We mine ore by blasting fans of long holes drilled from narrow underground drives. Our contract crews need a new production rig for this work, 40 machines a year.

1. Supply a self-propelled longhole drill rig run by one operator. It is a premium product: uptime matters more than purchase price.
2. Drill 76 mm holes at least 28 m deep without anyone handling rods. Impact power must be at least 18 kW, and the rig must carry a 600 kg rod string.
3. Use our stock rods: 46 mm round, T45 thread, 63 mm couplings, 1,600 mm overall and 1,525 mm effective length.
4. Work in drives 4.5 m wide and high. Drill at any angle around the drive, and drill two rings 1 m apart from one set-up.
5. Weigh no more than 25 t. For travel, the carrier stays within 2.6 m wide and 3.4 m high, and its outer wheels turn within a 7 m radius.
6. Travel at 10 km/h on the level and climb 1 in 7, without the mains.
7. Keep all wheels on the ground when one stands 250 mm lower than its neighbour. Stand firm for drilling on floors that vary by 200 mm.
8. Drill from our 690 V three-phase, 125 A outlets, up to 90 m away, drawing no more than 119 kW.
9. Take mine water through a 38 mm claw coupling and deliver it to the drill at 15 bar.
10. Provide a closed cab with clean pressurised air to ISO 10263, protection from falling rock and a second way out.
11. Allow an emergency stop from the seat, from the drilling end and from the tail.
12. Expect wet, abrasive conditions. Sliding surfaces must be replaceable underground.

## Design

**What the holes and the drive demand**

The first rod and 20 stored ones give 21 × 1.525 = 32 m of string. One rod weighs about 19 kg, so the string is about 400 kg; I design for the 600 kg asked. The drill needs more travel than one 1,600 mm rod, so I take 1,750 mm. Drill, rod and clamp in line then need a beam of 3,065 mm. With drives and hoses behind it the module is about 3.7 m long, which fits a 4.5 m drive.

**A carrier that bends in the middle**

With a 3.5 m wheelbase, front wheels steered to 30° run at 3.5 / sin 30° = 7.0 m before half a tyre is added, so they miss the turning limit. A central hinge at ±40° puts each axle's middle at 1.75 / tan 20° = 4.8 m and the outer tyre at about 6.0 m. Two 80/45 cylinders give (116 + 79) kN × 0.2 m = 39 kNm. A pinned bar locks the hinge for service.

A rear axle fixed to the frame would lift a wheel over a 250 mm step. Mine rocks ±10° on two lengthwise pins, which is 335 mm across the 1,930 mm track.

The 110 kW diesel serves travel. In first gear, 477 Nm × 6.0 × 20 × 0.9 gives 52 kNm at the wheels, or 91 kN of pull. A 1 in 7 ramp asks for about 37 kN with rolling drag.

**Standing still on a bad floor**

Four 100 mm jacks lift 181 kN each against a 217 kN rig. The front pair slides out 350 mm a side. With the tyres just unloaded, a raised foot is 182 mm off the floor, so 268 mm of the 450 mm stroke is left for uneven ground. Feet swivel 15° on 80 mm balls.

**Boom: two rings from one set-up**

A fixed-length boom would mean moving and levelling the carrier for the second ring. A telescope with 1,200 mm of stroke avoids that. The outer tube is 350 × 350 × 12 and the inner 300 × 300 × 16, in S355.

I estimate 2.0 t for the module, 1.5 t for wrist and cradle and 1.7 t for the boom. Fully extended, with the module run forward, they load the lift pin with about 102 + 60 + 28 = 190 kNm. Two 125 mm cylinders side by side give 2 × 282 kN × 0.43 m = 243 kNm. Working against each other, the same two swing the boom with at most 67 kNm, and less while they carry its weight. This saves a separate swing drive.

At the outer tube's mouth the inner tube sees about 93 kNm, or 57 N/mm². Only 495 mm separates its bearings there, so the tail presses on the outer tube with 188 kN. A 25 mm plate backs the top wall along that path. The bearings are bronze pads and discs on shims.

**Wrist: any angle around the drive**

Two slewing units at right angles set the hole's direction: 360° about the boom, and ±105° square to that. The module's weight, about 1.7 m off the roll axis, takes 33 kNm; each unit gives 70 kNm. Eight M24 bolts hold a housing by friction to only about 8 × 220 kN × 0.15 × 0.18 m = 48 kNm, so two 25 mm dowels share the torque.

A tilt cylinder turns the module about a third axis. With the feed square to the boom, that axis is parallel to the roll, so the operator can shift a hole sideways and keep its angle. It gives 62 kNm against about 24 kNm.

The module slides 1,200 mm on the cradle to reach the rock, with 79 kN against about 26 kN when upright with a full string. Stingers at both ends then brace it between floor and roof with 35 kN each, more than the feed's thrust.

**Feed: 1,750 mm of travel inside a 3,065 mm beam**

A direct cylinder would be at least 3,500 mm long when extended. A cylinder of half the stroke with 2:1 ropes fits inside the beam. Its 63 mm bore at 200 bar gives 62 kN, so 31 kN at the drill. Pulling back it gives 18.6 kN, against about 10 kN for string, drill and carriage in a down-hole. The 12 mm ropes end in 130 kN fittings.

The beam is an aluminium extrusion. One die forms the V rails, the cylinder's channel and the thick lands for bolts, and the beam weighs far less than a steel one at the end of the boom. Stainless strips clad the rails and polyurethane pads run on them; a strip slides out once the end plate at its end is off, and a pad comes away with its bolted holder. The cylinder's shoes would wear the channel's bare aluminium, so they run in liners of the same 1 mm sheet, which slide out the same way.

**Rod store**

Twenty rods in a flat rack at 69 mm pitch would be 1.4 m wide. A carousel with a 484 mm pitch circle holds them inside a cage ring of about 600 mm. Its 22 pockets leave 6 mm between couplings. Two pockets stay empty at the gate, where one arm with two grippers takes a rod to the drill line. With ten rods on one side the carousel needs about 290 Nm; its drive gives 1,000 Nm. The clamp at the nose grips with 100 kN a jaw.

**Rock drill**

At 200 bar the 50 mm piston is driven by 11.5 kN over 40 mm. That is 458 J before losses; I expect about 400 J at 51 Hz, or 20 kW. Rotation is 600 Nm × 31/17 = 1,094 Nm. A damper behind the shank holds 41 kN, above the 31 kN feed, so only recoil moves it.

The cylinder is drilled from square 42CrMo4 bar, because 40 a year does not repay casting patterns and cores. Its oil ways are therefore straight drillings, most of them closed by plugs. Piston, spool and gears are case-hardened 16MnCr5, ground where they run.

**How the rest is made**

Frames, boom and cradle are S355 plate and hollow section, cut, welded and painted. At this volume plate needs no tooling, and thickness goes where the load is: 40 mm rails, 60 mm hinge tongues. Main pivot bores are machined to size, not left as cut. Pins are 42CrMo4, induction-hardened and ground, and the main pivots have greased bronze bushes. The cuttings guard's double-curved rubber skirt is the exception that earns a mould.

Axles, engine, gearbox, pumps, cylinders, slewing units, cab equipment and rods are bought.

**Power, hoses and cables**

Percussion uses about 116 l/min and rotation 66 l/min. At 200 bar that is 61 kW. Fed from 230 bar by pumps of nine tenths efficiency, it takes about 78 kW at the shaft, within the 90 kW motor. A reel carries 110 m of trailing cable. Hoses cross the steering hinge in a loop, hang in a bight under the boom and go loosely round the wrist. At the feed they run over a drum of 400 mm root diameter that travels with the cylinder. Boom and drill are controlled by CAN, with three sealed driver modules: one on each frame and one on the feed.

**Assembly and service**

The front frame gets its axle, outriggers and steering, and is pinned to the rear frame. Engine and gearbox go in as one unit on rubber mounts, then power units, body and cab. Boom, wrist, cradle and module follow, and the wheels go on last. The drill unbolts from above with four M16 bolts, so it comes off without stripping the feed.

**Check against the brief**

- One operator: one seat and one console; met. Uptime: not shown; the lives of the wear parts and the time to change them have to be worked out. Cost: not costed.
- Holes of 76 mm, depth 28 m: met, with a 76 mm bit and 31.9 m beyond the guard's face.
- Rod handling and stock rods: met in layout; the handover is to be tested.
- Impact power 18 kW: about 20 kW expected, to be tested.
- 600 kg string: met on the feed's force both ways. In up-holes the clamp's piston rods, not the nose plate, hold the jaws against the string's weight; that is to be tested.
- Any angle: the joints cover it. The drill line lies 1.39 m off the boom's axis, so the boom must move as the module turns. Clearance in a 4.5 m drive is to be tested.
- Rings 1 m apart: the telescope gives 1.2 m with the boom straight ahead. Where the boom has to swing or lift to place a hole, part of that stroke makes up for its arc, so two full rings are to be tested.
- Mass 25 t: met at 22.1 t, to be weighed.
- Carrier size: met, 2.29 m wide over the jack feet and 3.0 m high. The module can overhang the side when rolled over, so it must be stowed with care. At standstill, and never on the move, the console holds the gearbox in neutral until the sensors on boom and wrist show a stowed pose within 2.6 m; that costs time at each move. A held button on the console still lets the rig creep out if a sensor fails.
- Turning: met, 6.0 m.
- Speed: met, 2,200 rpm / (1.96 × 20) on 1,130 mm tyres gives 12 km/h against 10. Ramp: met on pull; braking to be tested.
- Wheel step: met, 335 mm. Drilling floor: met where it falls away under a jack, 268 mm; missed where it rises, as a bump above 182 mm touches the raised foot, and a lower one does once the loaded tyres squash, by about 35 mm as I estimate. The jacks must sit 80 mm higher and need 500 mm of stroke: raised feet then clear 182 + 80 − 35 = 227 mm and keep 500 − 262 = 238 mm of stroke below. Taller legs alone don't give that: the barrels would end 56 mm above the guides at the legs' lower ends, and the feet's sockets would run into those guides. The lower ends have to be worked out anew, at the front together with the outriggers' flanges, which meet the legs only 25 mm above them. Room above the legs has to be checked as well. Stability is to be tested.
- Mains: reach met, with 110 m of cable for 90 m. Power pack, booster, compressor and charger take 90 + 4 + 7.5 + 2.2 = 104 kW, or about 112 kW and 108 A with the motors' losses. The outlets allow 119 kW and 125 A; only 6% of the power is in hand on estimated losses, so the full-load draw is to be measured before release.
- Water: a 38 mm inlet and 15 bar booster are fitted; pressure at the drill is to be tested. The booster has nothing to spare for losses in cooler and hoses. These must be worked out first, and covered by the mine's own water pressure, which I have to ask for, or by a stronger pump.
- Cab: a pressurising unit, a 20 mm roof under a 6 mm guard, and a breakable side pane with a hammer are fitted. Air pressure and rock protection are to be tested.
- Emergency stops: fitted on console, cradle and tail. The cradle's button moves with the cradle and can end up high or facing away, so a fixed one sits on each side of the front jack beam, 640 mm off the floor.
- Replaceable sliding surfaces: pads, strips, the channel's liners and bushes are all separate pieces. The tail discs of boom and outriggers and the pivot bushes need their joint taken apart with a hoist, so that job is to be tested underground. Missed where pads and discs run on bare walls, in the tubes of boom and outriggers. These need stainless liners that can be changed underground; pads and discs must get thinner to make room. How to hold a liner in a gap of 13 mm, under up to 240 kN, has to be worked out.
- Wet conditions: the driver modules are sealed to IP67; the other electrics are to be tested under spray.

Three weak spots stay open. The ropes bend at only 11 times their diameter, so they are a wear part, and their life has to be calculated to set when they are changed. A broken one could drop the drill on an upright feed, so the carriage needs a catch that grips the beam when a rope breaks; its load and weight have to be worked out. Raised jack feet hang at most 182 mm off the floor, lower than the belly, and stay lower than it even with higher jacks; the buyer has yet to say whether the mine's roads allow that. The oil dashpot that stops an idle blow may see 45 to 65 N/mm²; the fatigue strength of its bush and cylinder needs a calculation before release, which the first drill must prove.

To the buyer: the model that follows still lacks the higher jacks with their longer stroke, the tubes' liners and the carriage catch. All three hold up its release, as one protects people and two meet needs you set.

design.py (build123d, millimetres) builds the pieces and their assembly, and ends with product, the parts list, where each made piece names the folder of its shop programs. Part 1 of 8:

FILE: design.py
"""Underground longhole drill rig: articulated carrier, telescopic boom, two-unit wrist, and a drilling module with rod carousel."""

import math
from collections import defaultdict, namedtuple
from functools import cache, wraps

from build123d import *

# Each link has its own frame: x ahead, y to the driver's left, z up. A plate is drawn in its link's frame, its thickness from 0.

# ---------------------------------------------------------------- Sizes

STEER, SWING, LIFT, EXTEND, ROLL, FEED_SWING, TILT, ARM = 16, 7, 8, 20, 70, 15, -6, 100

# Threads: coarse pitch, clearance hole, head across flats, head height. Bolts are class 10.9; they, the nuts and the studs go in with thread locker
PITCH = {3: 0.5, 4: 0.7, 5: 0.8, 6: 1.0, 8: 1.25, 10: 1.5, 12: 1.75, 16: 2.0, 20: 2.5, 24: 3.0}
CLEAR = {3: 3.4, 4: 4.5, 5: 5.5, 6: 6.6, 8: 9, 10: 11, 12: 13.5, 16: 17.5, 20: 22, 24: 26}
HEAD = {3: (5.5, 3), 4: (7, 4), 6: (10, 4), 8: (13, 5.3), 10: (16, 6.4), 12: (18, 7.5), 16: (24, 10), 20: (30, 12.5), 24: (36, 15)}

# Pinned joints: a bushed tongue in a fork, on a flanged pin with two keeper screws; grease goes in between the two bushes
TONGUE, FORK_T, FORK_GAP = 60, 30, 69
FORK_OUT = FORK_GAP / 2 + FORK_T
LIGHT_FORK_T, LIGHT_FORK_GAP = 20, 49
PIN_PLAY, PIN_HEAD_T = 0.08, 12
KEEPER = {80: (10, 56), 60: (10, 46), 40: (8, 32)}  # pin: screw, its radius
BUSH_SEAT = {80: 95, 60: 72}
BUSH_L, BUSH_FLANGE_T, PRESS = 28, 4, 0.09  # a bush's bore is turned large by PRESS, and closes to size in its seat
NIPPLE_AT = {"hinge": (110, 115), "bolster": (100, 250), "ear": (100, 135), "cheek": (100, 0), "knuckle": (70, 135), "tilt": (85, 0)}  # the rim's radius, angle
CLAMP_HOLE = 9  # holds a lug on the mill's table

# The cut edges of sheet and plate are broken by so much, on both faces, before bending, welding and painting. They are drawn square
EDGE_BREAK = (0.3, 0.5)

# Running gear
TYRE_D, TYRE_W, TRACK = 1130, 320, 1930
AXLE_Z = TYRE_D / 2
RIM_D, WHEEL_PCD, WHEEL_BOLTS, HUB_FACE, WHEEL_DISC_T = 508, 335, 10, 930, 14
AXLE_PAD_Z, AXLE_PAD_T, AXLE_NOSE, AXLE_RATIO = 675, 25, 330, 20
AXLE_BOLTS = [(x, y) for x in (-135, 135) for y in (365, 520)]
CARDAN_PCD, CARDAN_FLANGE_T = 120, 14
HINGE_X = 1750  # from either axle to the steering hinge
ROCK, BOLSTER_EAR_X, BOLSTER_WEB_Y, BOLSTER_WEB_T, BOLSTER_WEB_H = 10, 400, 270, 30, 110
HANGER_Y, HANGER_KNEE = 150, 210
HANGER_FLOAT, HANGER_WEB_Y, HANGER_WEB_T = 3, 75, 20  # the outer hangers stand this much further off the bolster, so that only the webbed inner ones take its thrust
CROSS_REACH, SLIP_CLOSED, SLIP = 260, 484, 40  # from the steering hinge to either cardan cross; between the crosses, and their slip
SHAFT_BEARING_X, SHAFT_BEARING_H, SHAFT_BEARING_BOLTS, BRIDGE_T = -1230, 79, [(0, -95), (0, 95)], 20

# Both frames
RAIL_Y, RAIL_T, BELLY_Z, RAIL_TOP, DECK_T = 410, 40, 330, 1000, 25
RAIL_OUT, DECK_Z = RAIL_Y + RAIL_T, RAIL_TOP + DECK_T
HINGE_REACH, BULKHEAD_T, CROSS_T = 420, 30, 20
HINGE_Z, HINGE_GUSSET, HINGE_GUSSET_T = (400, 920), 310, 30
HINGE_SHELF, HINGE_SHELF_T = 120, 30
BELLY_L, BELLY_GUARD_T, FRONT_BELLY_X, REAR_BELLY_X = 840, 20, (-800,), (-900, -2540, -3400)
BELLY_BOLTS = [(x, y) for x in (-340, 340) for y in (-RAIL_Y - RAIL_T / 2, RAIL_Y + RAIL_T / 2)]
STEER_LIMIT, STEER_STOP_T = 40, 30
STEER_Z, STEER_BASE, STEER_TIP = 760, (-960, 320), (-60, 270)  # on the front frame, on the rear frame
LOCK_L, LOCK_W, LOCK_T, LOCK_Y, LOCK_Z, LOCK_REAR_X, LOCK_PIN_D, LOCK_LUG_T, LOCK_GAP = 1000, 70, 25, 500, 780, -465, 25, 20, 26  # the articulation lock, on the left side
LOCK_X = (LOCK_REAR_X + LOCK_L - HINGE_X, LOCK_REAR_X + 2 * LOCK_L - HINGE_X)  # on the front frame: where the bar works, and where its other end is stowed

# Front frame
FRONT_END = HINGE_REACH + BULKHEAD_T - HINGE_X
FRONT_CROSS_X, FRONT_DECK_Y = -580, 780
WALL_X, WALL_T, WALL_TOP = 420, 60, 1720
MUDGUARD = [(-300, 1190), (330, 1190, 40), (610, 950, 40), (610, 420)]
MUDGUARD_T, MUDGUARD_WALL_T, MUDGUARD_OUT = 5, 10, 1110
STEP_X, STEP_L, STEP_Z, STEP_PLATE_T = -1060, 480, (340, 630, 870), 10
VALVE_BOX_X, VALVE_BOX_Y, VALVE_BOX_TOP = (-60, WALL_X + 3), (-750, -470), 1620
VALVE_BOX_BOLTS = [(-100, y) for y in (-700, -520)]
BOOM_VALVE_AT, FRONT_EARTH_AT = (170, -610), (-1280, 60)
SOUNDER_AT, SOUNDER_D = (340, 630), 90

# Jacks
BEAM_X, BEAM_Z, BEAM_W, BEAM_H, BEAM_Y, BEAM_WEB_T = 1000, 540, 200, 400, 890, 20
BEAM_STRAP_W, BEAM_STRAP_T, BEAM_HOSE_Y, BEAM_DOUBLER_Y, BEAM_DOUBLER_T = 150, 30, 38, 730, 12
OUTRIGGER_W, OUTRIGGER_H, OUTRIGGER_WALL, OUTRIGGER_IN, OUTRIGGER_RAM_Z = 150, 300, 10, 60, 70
OUTRIGGER_FLANGE_T = 25
LEG, LEG_WALL, LEG_Y, LEG_Z, LEG_H, LEG_CAP_T, JACK_OFFSET = 180, 8, 1000, 340, 760, 25, 14
REAR_JACK_X, FOOT_D, FOOT_T, LEG_GUIDE_T = -2650, 260, 30, 20
SOCKET_D, SOCKET_Z, SOCKET_WELL, SOCKET_SCREW_Z, FOOT_TILT = 132, (-42, 37), 22, 24.5, 15  # from the middle of the ball that the foot swivels on
TUBE_WALL, PAD_T, SHIM_T, PAD_L, PAD_BACK, PUCK_D, PUCK_STEM = 12, 12, 0.5, 100, 55, 90, 40
PUCK_SHIM_T, OUTRIGGER_TAIL_T = 3, 20
BEAM_LAMP, BEAM_STOP = (390, 420), (660, 640)

# Cab
CAB_X, CAB_Y, CAB_Z, CAB_FLOOR_T, CAB_EAVES, CAB_TOP = (-1400, -350), 920, 1100, 20, 2860, 2960
CAB_POST, CAB_POST_WALL, CAB_WALL_T, CAB_INSET, CAB_ROOF_T, GLASS_T, GLASS_LAP = 100, 6, 8, 14, 20, 8, 20
WINDSCREEN = (-790, 790, 2000, 2820)
SIDE_WINDOW = [(-1170, 1730), (-540, 1570), (-540, 2770), (-1170, 2770)]
DOOR, DOOR_LAP, DOOR_GAP, DOOR_SEAL_T = (-1280, -456, 1160, 2840), 30, 10, 11
DOOR_HINGE_Z, DOOR_HANDLE = (1400, 2600), (-1180, 1330)
HINGE_OUT, HINGE_EDGE = 12, 4  # a door's hinge pin, from its outer face and from its edge
LATCH_GRIP, LATCH_SQUARE, LATCH_BOLTS, TONGUE_T, TONGUE_LAP = 26.5, 17, [(0, -90), (0, 90)], 10, 25
CAB_LATCH_REACH = DOOR_HANDLE[1] - DOOR[2] - DOOR_LAP
WING_X, WING_W, RAMP_START, RAMP_ANGLE = -50, 45, 4, 15  # the lead-in of the cab door's tongue
CAB_MOUNTS = [(x, y) for x in (-1230, -520) for y in (-690, 690)]
SEAT_AT, CONSOLE_AT, KNEE_ROOM, DESK_TOP, CAB_STOP_AT = (-1130, -250), (-490, -250), 690, 800, (-55, 215)
INSIDE_LEVER, HAMMER_AT = 220, (-860, 1500)
AIR_UNIT_X, AIR_UNIT_Y, AIR_UNIT_W, AIR_UNIT_H = (CAB_X[0] + CAB_INSET + CAB_WALL_T, -1080), 400, 600, 440
AIR_UNIT_BOLTS = [(x, AIR_UNIT_Y + y) for x in (-1330, -1130) for y in (-180, 180)]
AIR_GRILLES, AIR_SLOT_Z, AIR_SLOT = (-190, 0, 190), range(1200, 1500, 36), (150, 12)  # fresh air, and the condenser's way in and out
CAB_LAMP, ROOF_LAMP_Z, WIPER_AT, WIPER_DROP, WIPER_PARK = (740, 1650), 2800, (-338, -715), 22, 26
STUD_L = 12  # of lamps, buttons and sensors; thin walls get a welded pad as thick
VISOR_BOLTS = [(-410, y) for y in (-600, 0, 600)]
HANDRAIL_Z, HANDRAIL_OUT, HANDRAIL_R, HANDRAIL_D, HANDRAIL_WALL = (1520, 2200), 150, 75, 30, 3

# Rear frame and body
REAR_START, REAR_END, REAR_PLATE_T = -HINGE_REACH - BULKHEAD_T, -4710, 50
REAR_CROSS_X = (-1110, REAR_JACK_X - CROSS_T / 2, -3300)
BODY_X, BODY_Y, BODY_EAVES, WHEEL_WELL_Y = (-4740, -1130), 1100, 1885, 700
WELL_X, WELL_TOP, WELL_T = (-2400, -1200), 1400, 8
SKIRT_T, PANEL_T, POST, POST_WALL, POST_X, TOP_RAIL_Z = 20, 5, 60, 8, (-4710, -3950, -2880, -1160), (1830, 1930)
DECK_Y, POST_Y = BODY_Y - SKIRT_T, BODY_Y - SKIRT_T - POST / 2
PANEL_Z, PANEL_GAP, SKIRT_TOP = 990, 4, DECK_Z + 45
REAR_PANEL_BOLTS = [(x, z) for x in (-4650, -4020) for z in (1030, 1858)]
JAMB_X, SIDE_DOOR_END, SIDE_HINGE_Z = (-2905, -2845), -2919, (1200, 1700)
ARCH_PANEL_BOLTS = [(-2810, 1030), (-2520, 1030), (-2810, 1858), (-2000, 1858), (-1200, 1858)]
LATCH_AT, MARKER_AT, REFLECTOR_AT = (-3400, 1325), (-2860, 920), (-2800, 600)
HOOD_KNEE, HOOD_TOP, HOOD_Y, HOOD_SEAM, HOOD_TAIL_Z = 1950, 2365, 990, -3100, 2010
FRONT_HOOD_BOLTS = [(x, 1908) for x in (-3020, -2120, -1220)]
REAR_HOOD_BOLTS = [(x, 1908) for x in (-4650, -3920, -3180)]
END_WALL_BOLTS = [(y, z) for y in (-POST_Y, POST_Y) for z in (1120, 1740)]
BEACON_AT = (-2960, -900)
BUMPER_Z, MARKER_POST_AT, MARKER_POST_TOP, MARKER_REACH = (530, 730), (-4855, 1070), 2030, 140
TANK_X, TANK_L, TANK_Z, OIL_TOP, FUEL_TOP, TANK_T, TANK_BACK_T, TANK_FLOOR_T, TANK_TOP_T, TANK_R = -780, 440, 290, 1725, 885, 5, 10, 16, 25, 90
TANK_BOLTS = [(x, z) for x in (-245, 245) for z in (420, 820)]
FILTER_HOOD_TOP, FILTER_HOOD_Y, FILTER_HOOD_BOLTS, HOOD_FOOT_T, FILTER_AT = 2480, 630, [(-160, 598), (160, 598)], 10, (0, 760)
REEL_X, REEL_Z, REEL_D, REEL_CORE, REEL_CORE_WALL, REEL_W, REEL_FLANGE_T, REEL_STAND_T, REEL_LEAD_R = -4000, 1260, 1280, 560, 8, 700, 8, 20, 320
SHAFT_D = 60  # reel, carousel and rod arms
DRIVE_BOLTS = [(u, v) for u in (-75, 75) for v in (-75, 75)]
BEARING_BOLTS, BEARING_RING, GRUB_Z = [(u, v) for u in (-71.5, 71.5) for v in (-71.5, 71.5)], 75.6, 58.7  # the sizes of UCF212
DRIVE_SEAT, DRIVE_SCREW, HUB_D = 26, 52, 100

# Units on the rear deck: centre, half the bolt pitch along x and y, thread
Mount = namedtuple("Mount", "x y dx dy m")
FOOT_PLATE_T = 20
ENGINE, TRANSMISSION, RADIATOR = Mount(-1980, 0, 380, 370, 16), Mount(-1050, 0, 330, 350, 16), Mount(-2720, 0, 110, 330, 12)
MOTOR_A, MOTOR_B, MOTOR_C, MOTOR_Z, MOTOR_PCD, MOTOR_SPIGOT = 457, 419, 190, 280, 500, (450, 5)  # IEC 60072: feet of frame 280M, flange FF500
MOTOR_FLANGE_X = MOTOR_B / 2 + MOTOR_C
POWER_PACK, COMPRESSOR = Mount(-3270, -712, MOTOR_B / 2, MOTOR_A / 2, 20), Mount(-4330, 850, 320, 110, 12)
CABINET = Mount(sum(POST_X[1:3]) / 2, 850, 520, 110, 12)  # its doors open between two posts, behind the left side door
FLUSHING_VALVE, BRAKE_VALVE = Mount(-2600, -850, 110, 80, 10), Mount(-160, 610, 110, 80, 10)  # the second stands on the front deck
BOOSTER, BATTERIES, COOLER = Mount(-3100, -220, 200, 140, 12), Mount(-3100, 200, 210, 200, 10), Mount(-1950, -570, 330, 90, 10)
AIR_FILTER, LUBRICATOR, MAIN_VALVE = Mount(-2050, 570, 300, 90, 10), Mount(-1400, 570, 130, 90, 10), Mount(-1380, -570, 170, 90, 10)
DECK_MOUNTS = (RADIATOR, POWER_PACK, CABINET, COMPRESSOR, BOOSTER, BATTERIES, COOLER, AIR_FILTER, LUBRICATOR, MAIN_VALVE, FLUSHING_VALVE)
BELL_X, GEARBOX_RADII, GEARBOX_X = 500, (100, 252, 196), (220, 280)  # input, lay shaft and output in top gear
BELL_D, BELL_PILOT, BELL_PCD, BELL_BOLTS, BELL_FLANGE_T = 520, (447.7, 4), 466.7, 12, 16  # SAE J617 No. 2
RUBBER_D, RUBBER_H, ENGINE_ECU = 90, 50, (-200, 50, 290, 350)  # the mounts; the control unit's ends, its face and its height
GEARBOX_PORTS, GEARBOX_COOLER_BOLTS, GEARBOX_COOLER_Z, GEARBOX_COOLER_T = [(-180, -190), (-180, -130)], [(y, z) for y in (-375, 375) for z in (420, 820)], (380, 860), 60
CRANK_Z, DROP_BOX_X = 340, (-960, -620)
PTO_X, PTO_Z, PTO_PILOT, PTO_BOLT_Y = DROP_BOX_X[1] - 30, 490, 101.6, 73  # the gearbox's pump drive, SAE J744 B
MARKER_LEAD_AT, STALK_LEADS = (-2780, 1040), [(-950, 1900), (950, 1900)]
DECK_HOSE_HOLES, SUCTION_AT, SUCTION_D, SPIGOT_L, SPIGOT_WALL = [(-4100, -712), (-2900, -510)], (560, 600), 50, 60, 5
EXHAUST_AT, BRAKE_HOSE_AT, REAR_EARTHS, COUPLER_AT = (-2455, 640), (-1640, 560), [(-3580, 500), (-480, 60), (-2100, -420)], (-4810, 650)
GUIDE_AT, GUIDE_R, GUIDE_Y, GUIDE_ROLLER_D, GUIDE_FOOT_T = (-4790, 930), 250, 400, 60, 12  # the arc that the cable is bent over
GUIDE_BOLTS = [(x, y) for x in (-4860, -4780) for y in (-GUIDE_Y - 40, GUIDE_Y + 40)]
INLET_AT, INLET_Y, INLET_PLATE_T = (-3305, 490), -950, 12
REAR_IO_AT, FRONT_IO_AT, REAR_STOP_AT = (-2540, 900), (130, 610), (-850, 1500)

# Boom
BASE_T, BASE_Y, BASE_Z = 40, 430, (745, 1700)
BASE_BOLTS = [(y, z) for y in (-200, 200) for z in (1130, 1310, 1490, 1650)] + [(y, z) for y in (-380, 380) for z in (1130, 1650)] + [(y, 810) for y in (-80, 80)] + [(y, 1420) for y in (-115, 115)]
SWING_X, LIFT_Z, LIFT_OFFSET, CROSS_EAR_Z, CROSS_CHEEK_Y = 680, 1420, 190, 180, 140.5
KNUCKLE_Y, KNUCKLE_Z, KNUCKLE_EAR_Z, LIFT_EYE = 260, 900, 85, (1450, 130, -320)
LUG_FLOAT = 2  # the base's outer lugs stand this much further off the tongues, so that only the webbed inner ones take the thrust along the pins
BASE_WEB_L, BASE_WEB_T, SWING_WEB_Y, KNUCKLE_WEB_Y = 180, 20, 60, 50
KNUCKLE_LAP, KNUCKLE_RELIEF = (80, 145), 12  # from the knuckle's upright pin, where its cheeks start between the tongues and where those end
OUTER, OUTER_X, INNER, INNER_WALL, INNER_X, BOOM_END_T, BELLY_T = 350, (275, 2110), 300, 16, (310, 2140), 25, 25
BOOM_BACK_X, BOOM_BACK_T, INNER_TAIL_T, COLLAR_T, COLLAR_H = (330, 1750), 25, 20, 25, 50
BOOM_PAD_W, BOOM_PUCK_Y, HOSE_EYE_X, HOSE_EYE_REACH, INCLINOMETER_X = 240, 72, 700, 110, 900

# Wrist
FLANGE_T, UNIT_L, UNIT_D, OUTPUT_D, OUTPUT_PCD, HOUSING_PCD, PILOT_D = 40, 300, 520, 480, 430, 360, 190
DOWEL_D, DOWEL_L = 25, 60
WRIST_X, WRIST_Z, ELBOW_Y, ELBOW_CHEEK_T = 400, 140, 220, 20
ELBOW_BELLY = [(FLANGE_T, -220), (270, -220, 40), (610, -40, 40), (610, WRIST_Z - FLANGE_T)]
COVER_T, COVER_BOLT_X, COVER_BOLT_Z = 4, 150, 40
JUNCTION_BOX, JUNCTION_BOLTS, JUNCTION_LEAD = (200, 200, 160), [(u, v) for u in (-75, 75) for v in (-75, 75)], (-20, 0)
TILT_AT, HORN_R, HORN_ANGLE = (100, 135), 240, 65
CRADLE_X, CRADLE_Y, CRADLE_SIDE_T, CRADLE_TOP, CRADLE_STRIP_T, CRADLE_TAIL_T, CRADLE_HEAD_T = (-490, 1000), 180, 30, 415, 30, 20, 50
CRADLE_WEB_T, CRADLE_RIB_X, CRADLE_RIB_Z, CRADLE_WAIST_Y = 12, -270, 115, 135  # the rib and the floor between its sides; at their waist they let the holders' bolts by
CRADLE_FLOOR_Z, CRADLE_FLOOR_TABS = 306, ((340, 435), (765, 880))  # from where to where the floor meets the sides
TILT_PLAY = 2  # end play of the cradle's lugs over the bracket's bushes, which takes up the scatter of both weldments
BRACKET_CHEEK_Y = CRADLE_Y - FORK_T - TILT_PLAY / 2 - BUSH_FLANGE_T - TONGUE / 2
TILT_BASE, SLIDE_Z, CRADLE_HOLDER_X = (880, 170), 370, (-320, 600)
CRADLE_STRIP_IN, SLIDE_PORT, SLIDE_HOSE_AT, CRADLE_SENSOR_AT, CRADLE_STOP_AT = 55, 35, (915, 330), (480, 150), (320, 150)
REAR_STINGER_AT, STINGER_BRACKET_X, STINGER_BRACKET_T, STINGER_STAY_T, STINGER_BOLTS = (305, 275), (-440, 500), 20, 12, [(u, v) for u in (-55, 55) for v in (-55, 55)]

# Drilling module: origin on the drill's axis, in the face of the guard plate; z points from the beam to the drill
NOSE_X, DRILL_Z = 1520, 815  # from the tilt pin
BEAM_ENDS, END_PLATE_T, TAIL_T = (-3215, -150), 25, 30
RAIL_Z, RAIL_TIP, RAIL_FLANK, WEB_IN, WEB_OUT, CHANNEL_Z, BEAM_BOTTOM = (-190, -350), 135, 36, 72, 88, -310, -390
LAND_Y, LAND_H, LAND_FLANK, CHANNEL_Y, CHANNEL_STEP = 108, 54, 12, 64, -254  # between its rails the web is thickened both ways for the saddles' bolts
SHOE_GROOVE, SHOE_LEDGE = 12, 8  # the feed cylinder's shoes run under ledges in the beam's channel
STRIP_L, STRIP_T, STRIP_R, PAD_TIP = (BEAM_ENDS[1] - BEAM_ENDS[0]) / 2, 1, 2, 136.7
BEAM_BOLTS = [(y, z) for y in (-96, 96) for z in RAIL_Z]
HOLDER_L, HOLDER_H, HOLDER_Y, HOLDER_BOLT_Y, HOLDER_PITCH = 310, 100, 185, 162, 110
CRADLE_HOLDER_Y, CRADLE_HOLDER_BOLTS, CRADLE_HOLDER_PITCH = 200, 6, 50  # the heel, and the M16 bolts of a holder that carries the module
CARRIAGE_X, CARRIAGE_T, CARRIAGE_HOLDER_X, ROPE_ANCHOR_X = (-3205, -2445), 25, (-3050, -2600), -2825
CARRIAGE_Z = RAIL_Z[0] + HOLDER_H / 2
FEED_TRAVEL, FEED_RAM_Z, TRAVELLER_X, TRAVELLER_Y = 1750, -262, (-3140, -1400), 26
SHEAVES, SHEAVE_Z, SHEAVE_D, SHEAVE_W, ROPE_D = ((-3060, -1), (-1720, 1)), -226, 152, 25, 12  # x, side
ROPE_GROOVE_R = 6.4  # DIN 15061
SLEEVE_D, SLEEVE_SPIGOT, DRY_BUSH_D, DRY_BUSH_L = 50, (30, 10), 55, 25
FEED_PORT_Z, FEED_PORT_D = (-224, -194), 24
ROPE_ANCHOR_T, ROPE_END_L, ROPE_TAKE_UP, NUT_H, WASHER_T = 25, 115, 35, 14.8, 3
DRUM_X, DRUM_Z, DRUM_D, DRUM_L, DRUM_AXLE_D, DRUM_ARM_Y, DRUM_ARM_T = -1480, 20, 460, 240, SLEEVE_D, 226, 12
DRUM_ROOT, DRUM_WALL, DRUM_FLANGE_T, DRUM_HUB_D = 400, 3, 4, 70  # a DN19 hose to EN 857 2SC bends at R200
DRUM_SLACK = 30  # with the drill right back, its hoses stand so far off the drum; the full feed takes it up
DRUM_BOLTS = [(DRUM_X + x, 0) for x in (-40, 40)]
SADDLE_X, SADDLE_T, BLOCK_Z, BLOCK_W, BLOCK_L, BLOCK_BOLT_X = -2100, 20, -270, 100, 540, (-240, -180, -120, -60, 60, 120, 180, 240)
SADDLE_FOOT_Z, SADDLE_FOOT_T, SADDLE_GUSSET_Z, SADDLE_GUSSET_T, FLUSHING_HOLES = (-385, -190), 20, -335, 12, [(248, -205), (248, -145)]
DRAIN_HOLE = (248, -92)
GUARD_BARS, GUARD_BAR_D = ((185, 95), (520, 185)), 35
FEED_VALVE_AT, FEED_VALVE_BOLTS, FEED_IO_AT = (430, -175), [(u, v) for u in (-130, 130) for v in (-60, 60)], (380, 130)
DRILL_PORTS = (-75, -25, 25, 75)
ARM_AT, RODS, POCKETS, ROD_PCD, CAROUSEL_BEARING = (-240, -115), 20, 22, 484, 183  # the two pockets at the cage's gate stay empty
CAGE_X, CAGE_T, CAGE_W, CAGE_PLAY, CAGE_BAR_D, CAGE_BAR_R, CAGE_BAR_ANGLE = (-1725, -505), 15, 30, 2, 36, 320, 60
GATE_PLAY, GATE_HORN, GATE_END, GATE_OPEN = 4, (2, 14), 32, 22  # beside a rod on its way out; degrees round the carousel, and of the flaps' swing
GATE_PIVOT_R, GATE_PIVOT_ANGLE, GATE_SHAFT_D, GATE_BUSH_D, GATE_FLAP_GAP = 305, -25, 30, 34, 2
GATE_HUB_D, GATE_SEAT, GATE_SCREW, GATE_DRIVE_L, GATE_BOLTS = 50, 15, 38, 165, [(u, v) for u in (-42, 42) for v in (-42, 42)]
STOP_LEVER_X, STOP_LEVER_T, STOP_LEVER_W, STOP_LEVER_ANGLE, STOP_PEG_D, STOP_PEG_R = -3163, 20, 40, 75, 40, 90
ARM_R = math.hypot(*ARM_AT)
ARM_PLATE_X, ARM_PLATE_T, GRIPPER_X, GRIPPER_BOLTS, JAW_PIVOT = (-1480, -560), 16, (-1380, -660), [(r, 0) for r in (90, 150)], (205, 20)
ROD_D, ROD_L, ROD_THREAD, ROD_THREAD_L, ROD_PITCH, COUPLING_D = 46, 1600, 45, 75, 6, 63  # T45 is drawn with a 6 mm pitch
SHANK_CLEAR = 20  # between the stored rods and the shank, when that has floated right forward
WHEEL_HUB_L, WHEEL_HUB_D, WHEEL_PLATE_T, STAR_T, STAR_PCD, INDEX_PCD = 240, 84, 10, 20, 260, 370
STAR_LIP, FINGER_WRAP = 3, 13
FRONT_STINGER_AT, CLAMP_ANGLE, CLAMP_X, CLAMP_OPEN, CLAMP_STROKE = (-270, -450), -20, -210, 82, 27
CLAMP_BOLTS = [(r, v) for r in (150, 240) for v in (-35, 35)]
GUARD_AT, GUARD_PLATE_D, GUARD_PLATE_T, GUARD_T, GUARD_DEPTH, GUARD_PCD = (0, -80), 720, 8, 14, 92, 610
GUARD_RADII = (632, 566, 540, 530, 545, 606, 745, 872, 985, 835, 662, 570, 555, 625, 775, 760)  # of the rim, at even steps from +y
SKIRT_BOLTS, SKIRT_BOSS_X = [(-780, 65), (-400, -500)], (-93, -54)
NOSE_LAMP_AT, ENCODER_AT = (640, -800), (160, -190)

# Rock drill, along z from its rear face
DRILL_X, DRILL_L, DRILL_W, DRILL_BASE = -3201, 1241, 220, 115
REAR_COVER_T, TAIL_POCKET, GEAR_CASE_Z, GEAR_CASE_T, GEAR_COVER_T, HEAD_L, HEAD_D = 50, (42, 38), 630, 100, 40, 190, 124
GEAR_COVER_Z = GEAR_CASE_Z + GEAR_CASE_T
HEAD_Z = GEAR_COVER_Z + GEAR_COVER_T
TIE_BOLTS, DRILL_FOOT_Y, DRILL_FOOT_T = [(u, v) for u in (-80, 80) for v in (-75, 75)], 130, 30
CYLINDER = {"-x": -65, "+x": 115, "-y": -62, "+y": 118, "-z": 155, "+z": 465}  # its faces
HOUSING_D, FRONT_HOUSING_D, HOUSING_SPIGOT, AIR_Z, RING_ROOM, SEAL_L, SEAL_SHOULDER, DRAIN_L, DRAIN_THREAD_L = 130, 150, (120, 5), 534, 2.4, 10, 5, 8, 15
DAMPER_D, DAMPER_Z, DAMPER_STROKE, DAMPER_PORT_Z, DAMPER_SEAL_Z, DAMPER_SEAL_W = (86, 100), (558, 605), 8, 590, (563, 617), 6  # tail, land
THRUST_D, THRUST_T, THRUST_SEAT, SHANK_RING_BORE, SHANK_FLOAT = 79, 8, 5, 51.5, 33
CAROUSEL_X = DRILL_X + DRILL_L + SHANK_FLOAT + SHANK_CLEAR  # the stored rods' rear ends
PISTON_D, NOSE_D, TAIL_D, PISTON_TAIL_Z, PISTON_LAND, PISTON_GROOVE, PISTON_STROKE = 50, 45, 36, 86, (340, 445), (364, 400), 40
OVERRUN, CUSHION, LABYRINTH_Z = 18, 12, (347, 355, 407, 413)  # the piston shuts the rear port, then runs on trapped oil
CHAMBER_D, CHAMBER_Z, DASHPOT_Z, DASHPOT_D = 58, 436, (448, 475), (50.4, 50.1)  # the front chamber; the mouth and the floor of the tapered dashpot in the front bush
Guide = namedtuple("Guide", "d spigot seat end")  # the piston's diameter in a bush, that bush's in the cylinder and in its housing, and how deep it sits there
TAIL_GUIDE, NOSE_GUIDE = Guide(TAIL_D, PISTON_D, 58, 19), Guide(NOSE_D, CHAMBER_D, 66, 32)
SPOOL_X, SPOOL_D, STEM_D, SPOOL_STROKE, SPOOL_Z, SPOOL_PLAY, GALLERY_Y = 50, 21, 14, 24, (183, 222, 262, 296, 340), 0.04, 26  # z: stem, land, neck, land, tail
SPOOL_CUSHION, PLUNGER_D, BUFFER_L, CHOKE_D = 6, 12, 20, 4
PLUG_L, PORT_L, WAY_D, VENT_D = {16: 10, 24: 14}, 22, 17.5, 7
SHANK_D, LINER_D, LINER_L, HEAD_STOP, PISTON_PLAY = 50, 62, 45, 10, 0.05
IDLER_NEEDLES, PINION_NEEDLES = (40, 50, 20), (50, 62, 25)  # NK 40/20 and NK 50/25
MOTOR_PILOT, MOTOR_BOLT_Y, GEAR_BORE, KEY_W = (82.6, 8), 53.2, 32, 10  # SAE J744 A, with a 32 mm shaft
SHANK_Z, SPLINE_MODULE, SPLINES = 608, 3, 20
WATER_ELBOW, WATER_CLAMP_AT, WATER_BEND = (73, 50), (-2586, 135, -35), 110  # the elbow's two legs; the clamp's eye, on the carriage; the low-pressure hose's bend
MODULE, CHUCK_TEETH, IDLER_TEETH, PINION_TEETH, GEAR_W, GEAR_ROOM, BACKLASH = 4, 31, 21, 17, 50, 59, 0.3
IDLER_AT = MODULE * (CHUCK_TEETH + IDLER_TEETH) / 2
PINION_AT = IDLER_AT + MODULE * (IDLER_TEETH + PINION_TEETH) / 2
GEAR_Z, HEAD_PCD = GEAR_COVER_Z - (GEAR_ROOM + GEAR_W) / 2, 154

# Valve driver module
BOARD_L, BOARD_W, BOARD_T, BOARD_Z = 140, 90, 1.6, 14
BOARD_HOLES = [(x, y) for x in (-64, 0, 64) for y in (-39, 39)]
IO_BOX, IO_FOOT_X, IO_LID_SCREWS = (190, 130, 55), 110, [(x, y) for x in (-86, 86) for y in (-56, 56)]

# Cylinders. An end is (pin, width, neck) for an eye, a ball on its stem, a thread size for a tapped hole, or its negative for a stud
Ram, BallEnd = namedtuple("Ram", "bore rod tube stroke closed base tip"), namedtuple("BallEnd", "d stem neck")
STEER_RAM = Ram(80, 45, 95, 375, 655, (40, 48, 72), (40, 48, 48))
LIFT_RAM = Ram(125, 80, 150, 740, 1135, (60, 44, 130), (60, 68, 85))
TILT_RAM = Ram(160, 70, 185, 345, 707, (80, 298, 85), (80, 162, 85))
TELESCOPE_RAM = Ram(100, 56, 115, 1200, INNER_X[1] - OUTER_X[0], 24, 24)
SLIDE_RAM = Ram(80, 45, 95, 1200, 1450, 20, 20)
OUTRIGGER_RAM = Ram(50, 32, 62, 350, LEG_Y - LEG / 2 - BEAM_WEB_T / 2, 16, 16)
JACK_RAM = Ram(100, 80, 130, 450, 846, 24, BallEnd(80, 50, 52))
FRONT_STINGER = Ram(80, 56, 95, 2000, 2330, None, -24)
REAR_STINGER = Ram(80, 56, 95, 1500, 1790, None, -24)
STINGER_NOSE = (95, 40)  # from the flange's face to the foot, front and rear
FEED_BORE, CLAMP_BORE = 63, 80
PRESSURE, DRILL_PRESSURE, STINGER_PRESSURE, RELIEF = 23, 20, 7, 25  # N/mm2; the drill and the stingers are fed through reducing valves
ROTARY_TORQUE = 70000  # N m of a slewing unit
STEER_LEVER, LIFT_LEVER, SWING_LEVER, TILT_LEVER = 0.2, 0.43, 0.15, 0.165  # m, the least over each range

S355, S235, CRMO, CASE_STEEL, C45 = "structural steel S355", "mild steel S235", "alloy steel 42CrMo4", "case-hardening steel 16MnCr5", "steel C45"
BRONZE, STAINLESS = "phosphor bronze", "stainless steel 304"
RED, GREY, WHITE, BLACK, YELLOW, SLATE = "#dc3c1a paint", "#3d3c3e paint", "#e8e8e4 paint", "#1c1c1e paint", "#e0b020 paint", "#565a66 paint"


# ---------------------------------------------------------------- Features, used inside the pieces' builders

PLANES = {"z": Plane.XY, "x": Plane.YZ, "y": Plane.XZ}  # sketch axes: (x, y), (y, z), (x, z)
CUT = Mode.SUBTRACT


def across(axis, at=0):
    """The sketch plane square to an axis, at that place along it."""
    return PLANES[axis].offset(-at if axis == "y" else at)


def corner_edges(points, closed=True):
    """Lines through (u, v) points; a third number rounds that corner."""
    spots, arcs, ends = [Vector(p[0], p[1]) for p in points], [], []
    for k, (spot, point) in enumerate(zip(spots, points)):
        if len(point) > 2 and point[2]:
            back, on = (spots[k - 1] - spot).normalized(), (spots[(k + 1) % len(spots)] - spot).normalized()
            reach = point[2] / math.tan(math.radians(back.get_angle(on)) / 2)
            ends.append((spot + back * reach, spot + on * reach))
            arcs.append(Edge.make_tangent_arc(ends[-1][0], -back, ends[-1][1]))
        else:
            ends.append((spot, spot))
    return arcs + [Edge.make_line(a[1], b[0]) for a, b in zip(ends, ends[1:] + ends[:closed]) if (a[1] - b[0]).length > 1e-6]


def outline(*points):
    face = Face(Wire(corner_edges(points)))
    return face if face.normal_at().Z > 0 else -face


def rect(u0, u1, v0, v1, r=0):
    return outline((u0, v0, r), (u1, v0, r), (u1, v1, r), (u0, v1, r))


def disc(d, at=(0, 0)):
    return Face(Wire.make_circle(d / 2, Plane((*at, 0))))


def strip(t, *points):
    """The section of a bent sheet: points run along one face, with inside radii at the bends, and the metal lies to their left."""
    spots, near, far = [Vector(p[0], p[1]) for p in points], [], []
    ways = [(b - a).normalized() for a, b in zip(spots, spots[1:])]
    for spot, point, before, after in zip(spots, points, ways[:1] + ways, ways + ways[-1:]):
        moved = spot + Vector(0, 0, t).cross(before + after) / (1 + before.dot(after))
        r, left = point[2] if len(point) > 2 else 0, before.cross(after).Z > 0
        near.append((spot.X, spot.Y, r and r + t * left))
        far.append((moved.X, moved.Y, r and r + t * (not left)))
    return outline(*near, *far[::-1])


def eye(r, *feet, at=(0, 0)):
    """A lug: a round end about its pin, with tangents to the first and last of its feet, which run anticlockwise."""
    centre, touch = Vector(*at), []
    for foot, side in ((feet[0], -1), (feet[-1], 1)):
        out = Vector(*foot[:2]) - centre
        touch.append(centre + out.normalized().rotate(Axis.Z, side * math.degrees(math.acos(r / out.length))) * r)
    lines = corner_edges([tuple(touch[0])[:2], *feet, tuple(touch[1])[:2]], closed=False)
    face = Face(Wire([*lines, Edge.make_tangent_arc(touch[1], touch[1] - Vector(*feet[-1][:2]), touch[0])]))
    return face if face.normal_at().Z > 0 else -face


def pad(axis, start, end, *sketches, mode=Mode.ADD):
    """Extrudes sketches along an axis."""
    extrude([across(axis, start) * s for s in sketches], end - start, dir=tuple(float(axis == a) for a in "xyz"), mode=mode)


def block(x0, x1, y0, y1, z0, z1, r=0, mode=Mode.ADD):
    pad("z", z0, z1, rect(x0, x1, y0, y1, r), mode=mode)


def boss(axis, d, start, end, *spots):
    pad(axis, start, end, *(disc(d, at) for at in spots or [(0, 0)]))


def drill(axis, d, start, end, *spots):
    pad(axis, start, end, *(disc(d, at) for at in spots or [(0, 0)]), mode=CUT)


def tap(axis, m, start, end, *spots):
    """Blind threads from start to end, with the tap drill three pitches deeper."""
    drill(axis, m, start, end, *spots)
    drill(axis, m - PITCH[m], end, end + math.copysign(3 * PITCH[m], end - start), *spots)


def turned(outside, inside=(), axis="z", at=(0, 0), mode=Mode.ADD):
    """Revolves rows of (diameter, place along the axis)."""
    rows = [*outside, *(inside[::-1] or [(0, outside[-1][1]), (0, outside[0][1])])]
    plane = Plane(across(axis).from_local_coords(at), z_dir=tuple(float(axis == a) for a in "xyz"))
    revolve(plane.location * (Plane.XZ * outline(*((d / 2, z) for d, z in rows))), Axis(plane.origin, plane.z_dir), mode=mode)


def grid(us, vs):
    return [(u, v) for u in us for v in vs]


def both(v):
    return (-v, v)


def polar(r, angle, at=(0, 0)):
    return (at[0] + r * math.cos(math.radians(angle)), at[1] + r * math.sin(math.radians(angle)))


def ring(d, count, start=0, at=(0, 0)):
    return [polar(d / 2, start + 360 * k / count, at) for k in range(count)]


def shifted(spots, du, dv):
    return [(u + du, v + dv) for u, v in spots]


def along(axis, length=1.0):
    return Vector(*(length * (axis == a) for a in "xyz"))


def spot_at(axis, at, spot):
    return across(axis, at).from_local_coords(spot)


def box_section(w, h, wall, at=(0, 0)):
    """A hollow section with the usual corner of twice its wall."""
    u, v = at
    return rect(u - w / 2, u + w / 2, v - h / 2, v + h / 2, 2 * wall) - rect(u - w / 2 + wall, u + w / 2 - wall, v - h / 2 + wall, v + h / 2 - wall, wall)


def mirrored(*half):
    """An outline that is symmetric about u = 0, from its right half."""
    return outline(*half, *((-p[0], *p[1:]) for p in half[::-1] if p[0]))


def fold(t, r, *panels):
    """A bent sheet from the corners of its outer panels, anticlockwise from outside. Each shares its last side with the next one's second side."""
    panels = [[Vector(*p) for p in panel] for panel in panels]
    normals = [(p[1] - p[0]).cross(p[2] - p[1]).normalized() for p in panels]
    for this, after, n, m in zip(panels, panels[1:], normals, normals[1:]):
        a, b, angle = this[3], this[0], n.get_angle(m)
        edge = (b - a).normalized()
        setback = (r + t) * math.tan(math.radians(angle) / 2)
        this[3], this[0] = (p + n.cross(edge) * setback for p in (a, b))
        after[2], after[1] = (p - m.cross(edge) * setback for p in (a, b))
        revolve(Face(Wire.make_polygon([this[3], this[0], this[0] - n * t, this[3] - n * t])), Axis(this[3] - n * (r + t), edge), angle)
    for panel, n in zip(panels, normals):
        extrude(Face(Wire.make_polygon(panel)), t, dir=-n)


def keeper_spots(d, at=(0, 0), turn=0):
    return ring(2 * KEEPER[d][1], 2, turn, at)


def pin_seat(axis, d, t, at=(0, 0), turn=0):
    """A pin's bore with the threads of its keeper screws."""
    drill(axis, d, 0, t, at)
    drill(axis, KEEPER[d][0], 0, t, *keeper_spots(d, at, turn))


def grease_plane(kind, axis, at=(0, 0)):
    """On a tongue's rim, between its two bushes, facing out."""
    r, angle = NIPPLE_AT[kind]
    middle, rim = (spot_at(axis, TONGUE / 2, spot) for spot in (at, polar(r, angle, at)))
    return Plane(rim, along(axis), rim - middle)


def bush_seat(axis, d, kind, at=(0, 0)):
    """The bore for two bushes, with the way for their grease."""
    drill(axis, BUSH_SEAT[d], 0, TONGUE, at)
    plane = grease_plane(kind, axis, at)
    for size, depth in ((6, 8), (5, NIPPLE_AT[kind][0])):
        extrude(plane * disc(size), -depth, mode=CUT)


def gear(module, teeth, backlash=BACKLASH):
    """Involute teeth of 20 degrees, the first on the u axis, with the root that an ISO 53 hob leaves."""
    pitch, nose, angle = module * teeth / 2, 0.38 * module, math.radians(20)
    base, tip, sunk = pitch * math.cos(angle), pitch + module, 1.25 * module - nose
    land = math.pi * module / 4 + backlash / 2 - sunk * math.tan(angle) - nose / math.cos(angle)
    involute = lambda r: math.degrees(math.tan(a := math.acos(base / max(r, base))) - a)
    half = lambda r: 90 / teeth - math.degrees(backlash / 2 / pitch) + involute(pitch) - involute(r)
    root = []  # radius, angle from the tooth's middle
    for a in map(math.radians, (0, 25, 45, 60, 70)):
        u, v = sunk * math.tan(a) + nose * math.sin(a), pitch - sunk - nose * math.cos(a)
        root.append((math.hypot(u, v), 180 / teeth - math.degrees(math.atan2(u, v) - (sunk * math.tan(a) - land) / pitch)))
    flank, edges = [root[-1], *((r, half(r)) for r in ((root[-1][0] + tip) / 2, tip))], []
    for k in range(teeth):
        arc = lambda *rows: Edge.make_three_point_arc(*(polar(r, 360 * k / teeth + a) for r, a in rows))
        edges += [arc(*((r, side * a) for r, a in rows)) for side in (-1, 1) for rows in (root[:3], root[2:], flank)]
        edges.append(arc((tip, -half(tip)), (tip, 0), (tip, half(tip))))
        edges.append(arc(root[0], (root[0][0], 180 / teeth), (root[0][0], 360 / teeth - root[0][1])))
    return Face(Wire(edges))


# ---------------------------------------------------------------- The list of pieces: each make_ function enters itself

PIECES, THREADS = {}, []


def listed(entry):
    def enter(make):
        label = make.__name__[5:].replace("_", " ").capitalize()
        PIECES[label] = dict(entry) if "bought" in entry else {"folder": make.__name__[5:], **entry}

        @cache
        @wraps(make)
        def built():
            THREADS.clear()
            part = make()
            if THREADS:
                PIECES[label]["threads"] = THREADS[:]
            return part

        built.label = label
        return built
    return enter


def made(material, finish, **words):
    return listed({"material": material, "finish": finish, **words})


def bought(name, finish, kg=None, material="steel", **words):
    return listed({"bought": name, "finish": finish, "material": material, **({"grams": round(kg * 1000)} if kg else {}), **words})


def thread(axis, m, start, end, *spots, male=False, pitch=None):
    """Tapped holes or studs of a bought unit, entered in its list of threads."""
    (boss if male else drill)(axis, m, start, end, *spots)
    for spot in spots or [(0, 0)]:
        THREADS.append({"male": male, "d": m, "pitch": pitch or PITCH[m], "from": list(spot_at(axis, start, spot)), "to": list(spot_at(axis, end, spot))})


# ---------------------------------------------------------------- Standard parts and families


@cache
def make_bolt(m, length):
    """ISO 4017 hexagon bolt, or under M6 an ISO 4762 cap screw."""
    width, height = HEAD[m]
    with BuildPart() as bolt:
        pad("z", 0, height, disc(width) if m < 6 else outline(*ring(width / math.cos(math.pi / 6), 6)))
        boss("z", m, -length, 0)
    return bolt.part


@bought("ISO4032 M16", "zinc steel")
def make_nut():
    with BuildPart() as part:
        pad("z", 0, NUT_H, outline(*ring(HEAD[16][0] / math.cos(math.pi / 6), 6)))
        drill("z", 16, 0, NUT_H)
    return part.part


@bought("grease nipple M6, DIN 71412 A, straight", "zinc steel")
def make_grease_nipple():
    with BuildPart() as part:
        thread("z", 6, 0, -5.5, male=True)
        chamfer(part.edges().group_by(Axis.Z)[0], 0.6)
        pad("z", 0, 3, outline(*ring(7 / math.cos(math.pi / 6), 6, 30)))
        turned([(6, 3), (4.9, 4.4), (4.9, 5.8), (6.5, 6.8), (6.5, 7.9), (3.2, 10.5)])
        drill("z", 2, 10, 11)
        with Locations((0, 0, 9.6)):
            Sphere(0.9)
        drill("z", 2.5, -5.5, 3)
    return part.part


def taper_plug(m):
    """Sits flush, and seals in its thread. Its fine taper thread is drawn as a coarse one"""
    with BuildPart() as part:
        thread("z", m, 0, -PLUG_L[m], male=True)
        pad("z", -PLUG_L[m] / 2, 0, outline(*ring(0.58 * m, 6)), mode=CUT)
    return part.part


@bought("high-pressure taper plug M16, 350 bar, hexagon socket, coated with sealant", "zinc steel")
def make_small_plug():
    return taper_plug(16)


@bought("high-pressure taper plug M24, 350 bar, hexagon socket, coated with sealant", "zinc steel")
def make_large_plug():
    return taper_plug(24)


def pin(d, length, bore=0):
    head = 2 * KEEPER[d][1] + 24
    with BuildPart() as part:
        turned([(head - 2, -PIN_HEAD_T), (head, 1 - PIN_HEAD_T), (head, 0), (d - PIN_PLAY, 0), (d - PIN_PLAY, length - 3), (d - 4, length)], [(bore, -PIN_HEAD_T), (bore, length)] if bore else ())
        drill("z", CLEAR[KEEPER[d][0]], -PIN_HEAD_T, 0, *keeper_spots(d))
    return part.part


def bush(d):
    seat = BUSH_SEAT[d]
    with BuildPart() as part:
        turned([(seat + 14, -BUSH_FLANGE_T), (seat + 15, 0.5 - BUSH_FLANGE_T), (seat + 15, 0), (seat + PRESS, 0), (seat + PRESS, BUSH_L - 2), (seat - 1, BUSH_L)],
               [(d + 2, -BUSH_FLANGE_T), (d + PRESS, 1 - BUSH_FLANGE_T), (d + PRESS, BUSH_L - 1), (d + 2, BUSH_L)])
    return part.part


@made(CRMO, "steel")
def make_main_pin():
    return pin(80, 2 * FORK_OUT + 3)


@made(CRMO, "steel")
def make_hollow_pin():
    """The rear gear spindle runs through it."""
    return pin(80, 2 * FORK_OUT + 3, 54)


@made(CRMO, "steel")
def make_knuckle_pin():
    return pin(60, 2 * FORK_OUT)


@made(CRMO, "steel")
def make_steering_pin():
    return pin(40, LIGHT_FORK_GAP + 2 * LIGHT_FORK_T + 3)


@made(CRMO, "steel")
def make_lift_pin():
    return pin(80, OUTER + 2 * FORK_T + 3)


@made(CRMO, "steel")
def make_cradle_pin():
    return pin(80, 2 * CRADLE_Y + 3)


@made(CRMO, "steel")
def make_horn_pin():
    return pin(80, 2 * BRACKET_CHEEK_Y + TONGUE)


@made(BRONZE, "bronze")
def make_large_bush():
    return bush(80)


@made(BRONZE, "bronze")
def make_small_bush():
    return bush(60)


def neck(end):
    return end[2] if isinstance(end, tuple) else 0


def ram_end(end, x, way, d, seat=False):
    """A ball, an eye (with a spherical seat if asked), a tapped hole or a stud at x; way points into the cylinder."""
    if isinstance(end, BallEnd):
        boss("x", end.stem, x, x + way * end.neck)
        with Locations(aim("+x", x)):
            Sphere(end.d / 2)
    elif isinstance(end, tuple):
        boss("y", 2 * end[0] - 10 * (not seat), -end[1] / 2, end[1] / 2, (x, 0))
        block(*sorted((x, x + way * neck(end))), -min(end[1], d) / 2, min(end[1], d) / 2, -0.35 * d, 0.35 * d)
        drill("y", end[0] + 0.05 + 14 * seat, -end[1] / 2, end[1] / 2, (x, 0))
        if seat:
            with Locations((x, 0, 0)):
                Sphere(end[0] / 2 + 15.05, mode=CUT)
    elif end:
        thread("x", abs(end), x, x + way * (1.6 * end if end > 0 else end), male=end < 0)


def barrel(ram, seat=False, flange=0, sunk_port=0):
    """A welded cylinder's barrel along x from its base; flange: how far its mounting face lies behind the rod's end; sunk_port: where a twin port is let into the side of its base."""
    start, front = neck(ram.base), ram.closed - max(neck(ram.tip) + 10, flange - 20)
    with BuildPart() as part:
        turned([(ram.tube - 8, start), (ram.tube, start + 4), (ram.tube, front - 4), (ram.tube - 8, front)], axis="x")
        if start:
            boss("z", 34, 0, ram.tube / 2 + 10, (start + 50, 0), (front - 60, 0))  # oil ports
        if flange:
            pad("x", ram.closed - flange, ram.closed - flange + 20, rect(-75, 75, -75, 75, 15))
            drill("x", CLEAR[12], ram.closed - flange, ram.closed - flange + 20, *STINGER_BOLTS)
        if sunk_port:
            drill("y", 20, -ram.tube / 2, 15 - ram.tube / 2, (sunk_port, 0))
        drill("x", ram.bore, start + 50, start + 110 + ram.stroke)
        drill("x", ram.rod + 0.1, start + 50, ram.closed)
        ram_end(ram.base, 0, 1, ram.tube, seat)
    return part.part


def ram_rod(ram):
    """Piston and chromed rod, drawn closed."""
    start = neck(ram.base) + 50
    with BuildPart() as part:
        boss("x", ram.bore - 0.1, start, start + 60)
        boss("x", ram.rod, start, ram.closed - neck(ram.tip))
        ram_end(ram.tip, ram.closed, -1, ram.rod)
    return part.part

def ram_name(ram, use):
    return f"hydraulic cylinder {ram.bore}/{ram.rod} x {ram.stroke}, {10 * RELIEF} bar, with load-holding valve ({use})"


BEARING_UNIT = "square flanged ball bearing unit, size 212, for a 60 mm shaft"


@bought(BEARING_UNIT, SLATE, 3.8, "cast iron")
def make_bearing_housing():
    with BuildPart() as part:
        block(*both(87.5), *both(87.5), 0, 20, 16)
        turned([(136, 20), (126, 48)])
        drill("z", BEARING_RING + 0.1, 0, 48)
        drill("z", 19, 0, 20, *BEARING_BOLTS)
    return part.part


@bought(BEARING_UNIT, "steel", 0.7)
def make_bearing_insert():
    with BuildPart() as part:
        pad("z", 3.6, GRUB_Z + 10, disc(BEARING_RING) - disc(SHAFT_D + 0.02))
        thread("x", 10, BEARING_RING / 2, SHAFT_D / 2 - 1, (0, GRUB_Z))
    return part.part


@bought("ISO4026 M10x10", "blackened steel")
def make_grub_screw():
    with BuildPart() as part:
        boss("z", 10, -10, 0)
    return part.part


DRIVE = "hydraulic orbital motor 100 cm3 with brake, planetary gearbox 4:1 and 14-bit absolute CAN encoder on its hollow output 60"


@bought(DRIVE, GREY, 24)
def make_drive_case():
    """Its mounting face is z = 0, and the output looks along +z."""
    with BuildPart() as part:
        block(-95, 95, -95, 95, -20, 0, 18)
        turned([(90, -240), (100, -235), (100, -130), (160, -120), (170, -110), (170, -20)])
        block(-35, 35, 30, 68, -220, -150, 6)  # port block
        boss("y", 40, 0, 105, (0, -65))  # encoder
        drill("z", 80.1, -70, 0)
        drill("z", CLEAR[12], -20, 0, *DRIVE_BOLTS)
    return part.part


def hollow_hub():
    with BuildPart() as part:
        turned([(80, -69.9), (80, 0.1), (HUB_D, 0.1), (HUB_D, 75)])
        drill("z", SHAFT_D + 0.05, DRIVE_SEAT, 75)
        drill("x", CLEAR[16], 0, HUB_D / 2, (0, DRIVE_SCREW))
        block(HUB_D / 2 - 3, HUB_D, -20, 20, DRIVE_SCREW - 16, 75, mode=CUT)
    return part.part


@bought(DRIVE, "steel", 5)
def make_drive_hub():
    return hollow_hub()


def drive_seat(axis, t, at):
    drill(axis, HUB_D + 10, 0, t, at)
    drill(axis, 12, 0, t, *shifted(DRIVE_BOLTS, *at))


def shaft(start, end, drives, wheels=()):
    """Bright bar along z, tapped across for the hubs of its drives and wheels."""
    with BuildPart() as part:
        boss("z", SHAFT_D, start, end)
        for m, z in [(16, z) for z in drives] + [(12, z) for z in wheels]:
            drill("x", m, -SHAFT_D / 2, SHAFT_D / 2, (0, z))
    return part.part


@bought("LED work lamp 24 V 50 W, M12 stud", "#fffbe8 plastic", 1.1, "aluminium")
def make_work_lamp():
    with BuildPart() as part:
        turned([(40, 0), (70, 12), (110, 30), (110, 58), (100, 62), (96, 58), (50, 64)])
        thread("z", 12, 0, -STUD_L, male=True)
    return part.part


@made(S235, BLACK)
def make_stud_pad():
    with BuildPart() as part:
        boss("z", 40, 0, STUD_L)
        drill("z", 12, 0, STUD_L)
    return part.part


GROMMET_HOLE = 13


def grommet(wall):
    with BuildPart() as part:
        turned([(GROMMET_HOLE, -wall - 2), (GROMMET_HOLE + 2, -wall), (GROMMET_HOLE, -wall), (GROMMET_HOLE, 0), (19, 0), (17, 2)], [(8.2, -wall - 2), (8.2, 2)])
    return part.part


@bought(f"grommet for 8 mm cable, hole {GROMMET_HOLE}, wall {CAB_POST_WALL}", "black rubber", 0.002, "rubber EPDM")
def make_post_grommet():
    return grommet(CAB_POST_WALL)


@bought(f"grommet for 8 mm cable, hole {GROMMET_HOLE}, wall {PANEL_T}", "black rubber", 0.002, "rubber EPDM")
def make_panel_grommet():
    return grommet(PANEL_T)


@bought("emergency stop station, 2 NC, twist release, M12 stud", YELLOW, 0.4, "PC")
def make_stop_button():
    with BuildPart() as part:
        block(-36, 36, -36, 36, 0, 55, 8)
        turned([(22, 55), (22, 70), (40, 72), (40, 82), (26, 88)])
        thread("z", 12, 0, -STUD_L, male=True)
    return part.part


@bought("CAN inclinometer, two axes, 24 V, M12 stud", BLACK, 0.4, "aluminium")
def make_inclinometer():
    with BuildPart() as part:
        turned([(70, 0), (70, 32), (62, 36)])
        boss("x", 14, 0, 50, (0, 18))  # M12 plug
        thread("z", 12, 0, -STUD_L, male=True)
    return part.part


IO_CASE = "die-cast enclosure 190 x 130 x 55, IP67, with gasket, lid and two multi-cable glands M40"


@bought(IO_CASE, SLATE, 0.8, "aluminium")
def make_module_case():
    x, y, z = IO_BOX[0] / 2, IO_BOX[1] / 2, IO_BOX[2]
    with BuildPart() as part:
        block(-x, x, -y, y, 0, z, 8)
        block(-IO_FOOT_X - 12, IO_FOOT_X + 12, -20, 20, 0, 5, 6)
        block(4 - x, x - 4, 4 - y, y - 4, 4, z, 4, mode=CUT)
        boss("z", 12, 0, z, *IO_LID_SCREWS)
        boss("z", 7, 0, BOARD_Z, *BOARD_HOLES)
        boss("y", 40, -y - 20, -y, (-40, 32), (40, 32))  # glands
        drill("y", 30, -y - 20, 4 - y, (-40, 32), (40, 32))
        drill("z", CLEAR[8], 0, 5, *grid(both(IO_FOOT_X), [0]))
        thread("z", 4, z, z - 14, *IO_LID_SCREWS)
        thread("z", 3, BOARD_Z, BOARD_Z - 9, *BOARD_HOLES)
    return part.part


@bought("lid of the die-cast enclosure 190 x 130", SLATE, 0.3, "aluminium")
def make_module_lid():
    x, y, z = IO_BOX[0] / 2, IO_BOX[1] / 2, IO_BOX[2]
    with BuildPart() as part:
        block(-x, x, -y, y, z, z + 4, 8)
        drill("z", CLEAR[4], z, z + 4, *IO_LID_SCREWS)
    return part.part


@made("FR4", "green")
def make_valve_driver_board():
    """CAN node with eight solenoid outputs and four switch inputs."""
    with BuildPart() as part:
        block(-BOARD_L / 2, BOARD_L / 2, -BOARD_W / 2, BOARD_W / 2, 0, BOARD_T)
        drill("z", 3.2, 0, BOARD_T, *BOARD_HOLES)
    return part.part


def io_feet(at):
    return shifted(grid(both(IO_FOOT_X), [0]), *at)


# ---------------------------------------------------------------- Running gear

AXLE = f"rigid drive axle with planetary hubs, {AXLE_RATIO}:1, and wet spring-applied brakes"


def splines(grow=0):
    """Ten straight splines on a 50 mm shaft."""
    return outline(*(polar(r + grow, 36 * k + a) for k in range(10) for r, a in ((21, -12), (25, -6), (25, 6), (21, 12))))


@bought(AXLE, BLACK, 480)
def make_axle():
    """The pinion looks along +x."""
    with BuildPart() as part:
        half = [(330, 140), (200, 220), (200, 620), (330, 650), (330, 790), (140, 790), (140, 1060)]
        turned([(d, -y) for d, y in half[::-1]] + [(400, -90), (400, 90)] + half, axis="y")
        turned([(300, 0), (260, 220), (150, 280), (150, AXLE_NOSE - 30.1)], axis="x")
        for side in (-1, 1):
            block(-175, 175, *sorted((side * 330, side * 560)), AXLE_PAD_Z - AXLE_Z - 30, AXLE_PAD_Z - AXLE_Z, 15)
            drill("z", CLEAR[24], 0, 200, *((x, side * y) for x, y in AXLE_BOLTS))
        drill("y", 60.1, -1060, 1060)
        drill("x", 80.1, -40.1, AXLE_NOSE)
        drill("x", 134, 69.9, 120.1)
    return part.part


@bought(AXLE, "steel", 22)
def make_axle_pinion():
    with BuildPart() as part:
        turned([(80, -40), (80, 70), (100, 70), (130, 120), (80, 120), (80, AXLE_NOSE - 30), (150, AXLE_NOSE - 30), (150, AXLE_NOSE)], axis="x")
        pad("x", AXLE_NOSE - 70, AXLE_NOSE, splines(0.05), mode=CUT)
        thread("x", 12, AXLE_NOSE, AXLE_NOSE - 25, *ring(CARDAN_PCD, 4, 45))
    return part.part


@bought(AXLE, "#8a8a8c paint", 105)
def make_hub():
    """Along z from the middle of the axle, with its half shaft."""
    with BuildPart() as part:
        turned([(320, 790.1), (320, HUB_FACE - 35), (385, HUB_FACE - 35), (385, HUB_FACE), (280, HUB_FACE), (270, 1095), (245, 1115), (90, 1115), (80, 1122)])
        drill("z", 140.1, 790, 1060.1)
        boss("z", 60, 41, 1070)
        thread("z", 20, HUB_FACE, HUB_FACE - 35, *ring(WHEEL_PCD, WHEEL_BOLTS))
    return part.part


WHEEL = "mine wheel 12.00-20 on a ten-stud rim 8.5-20"
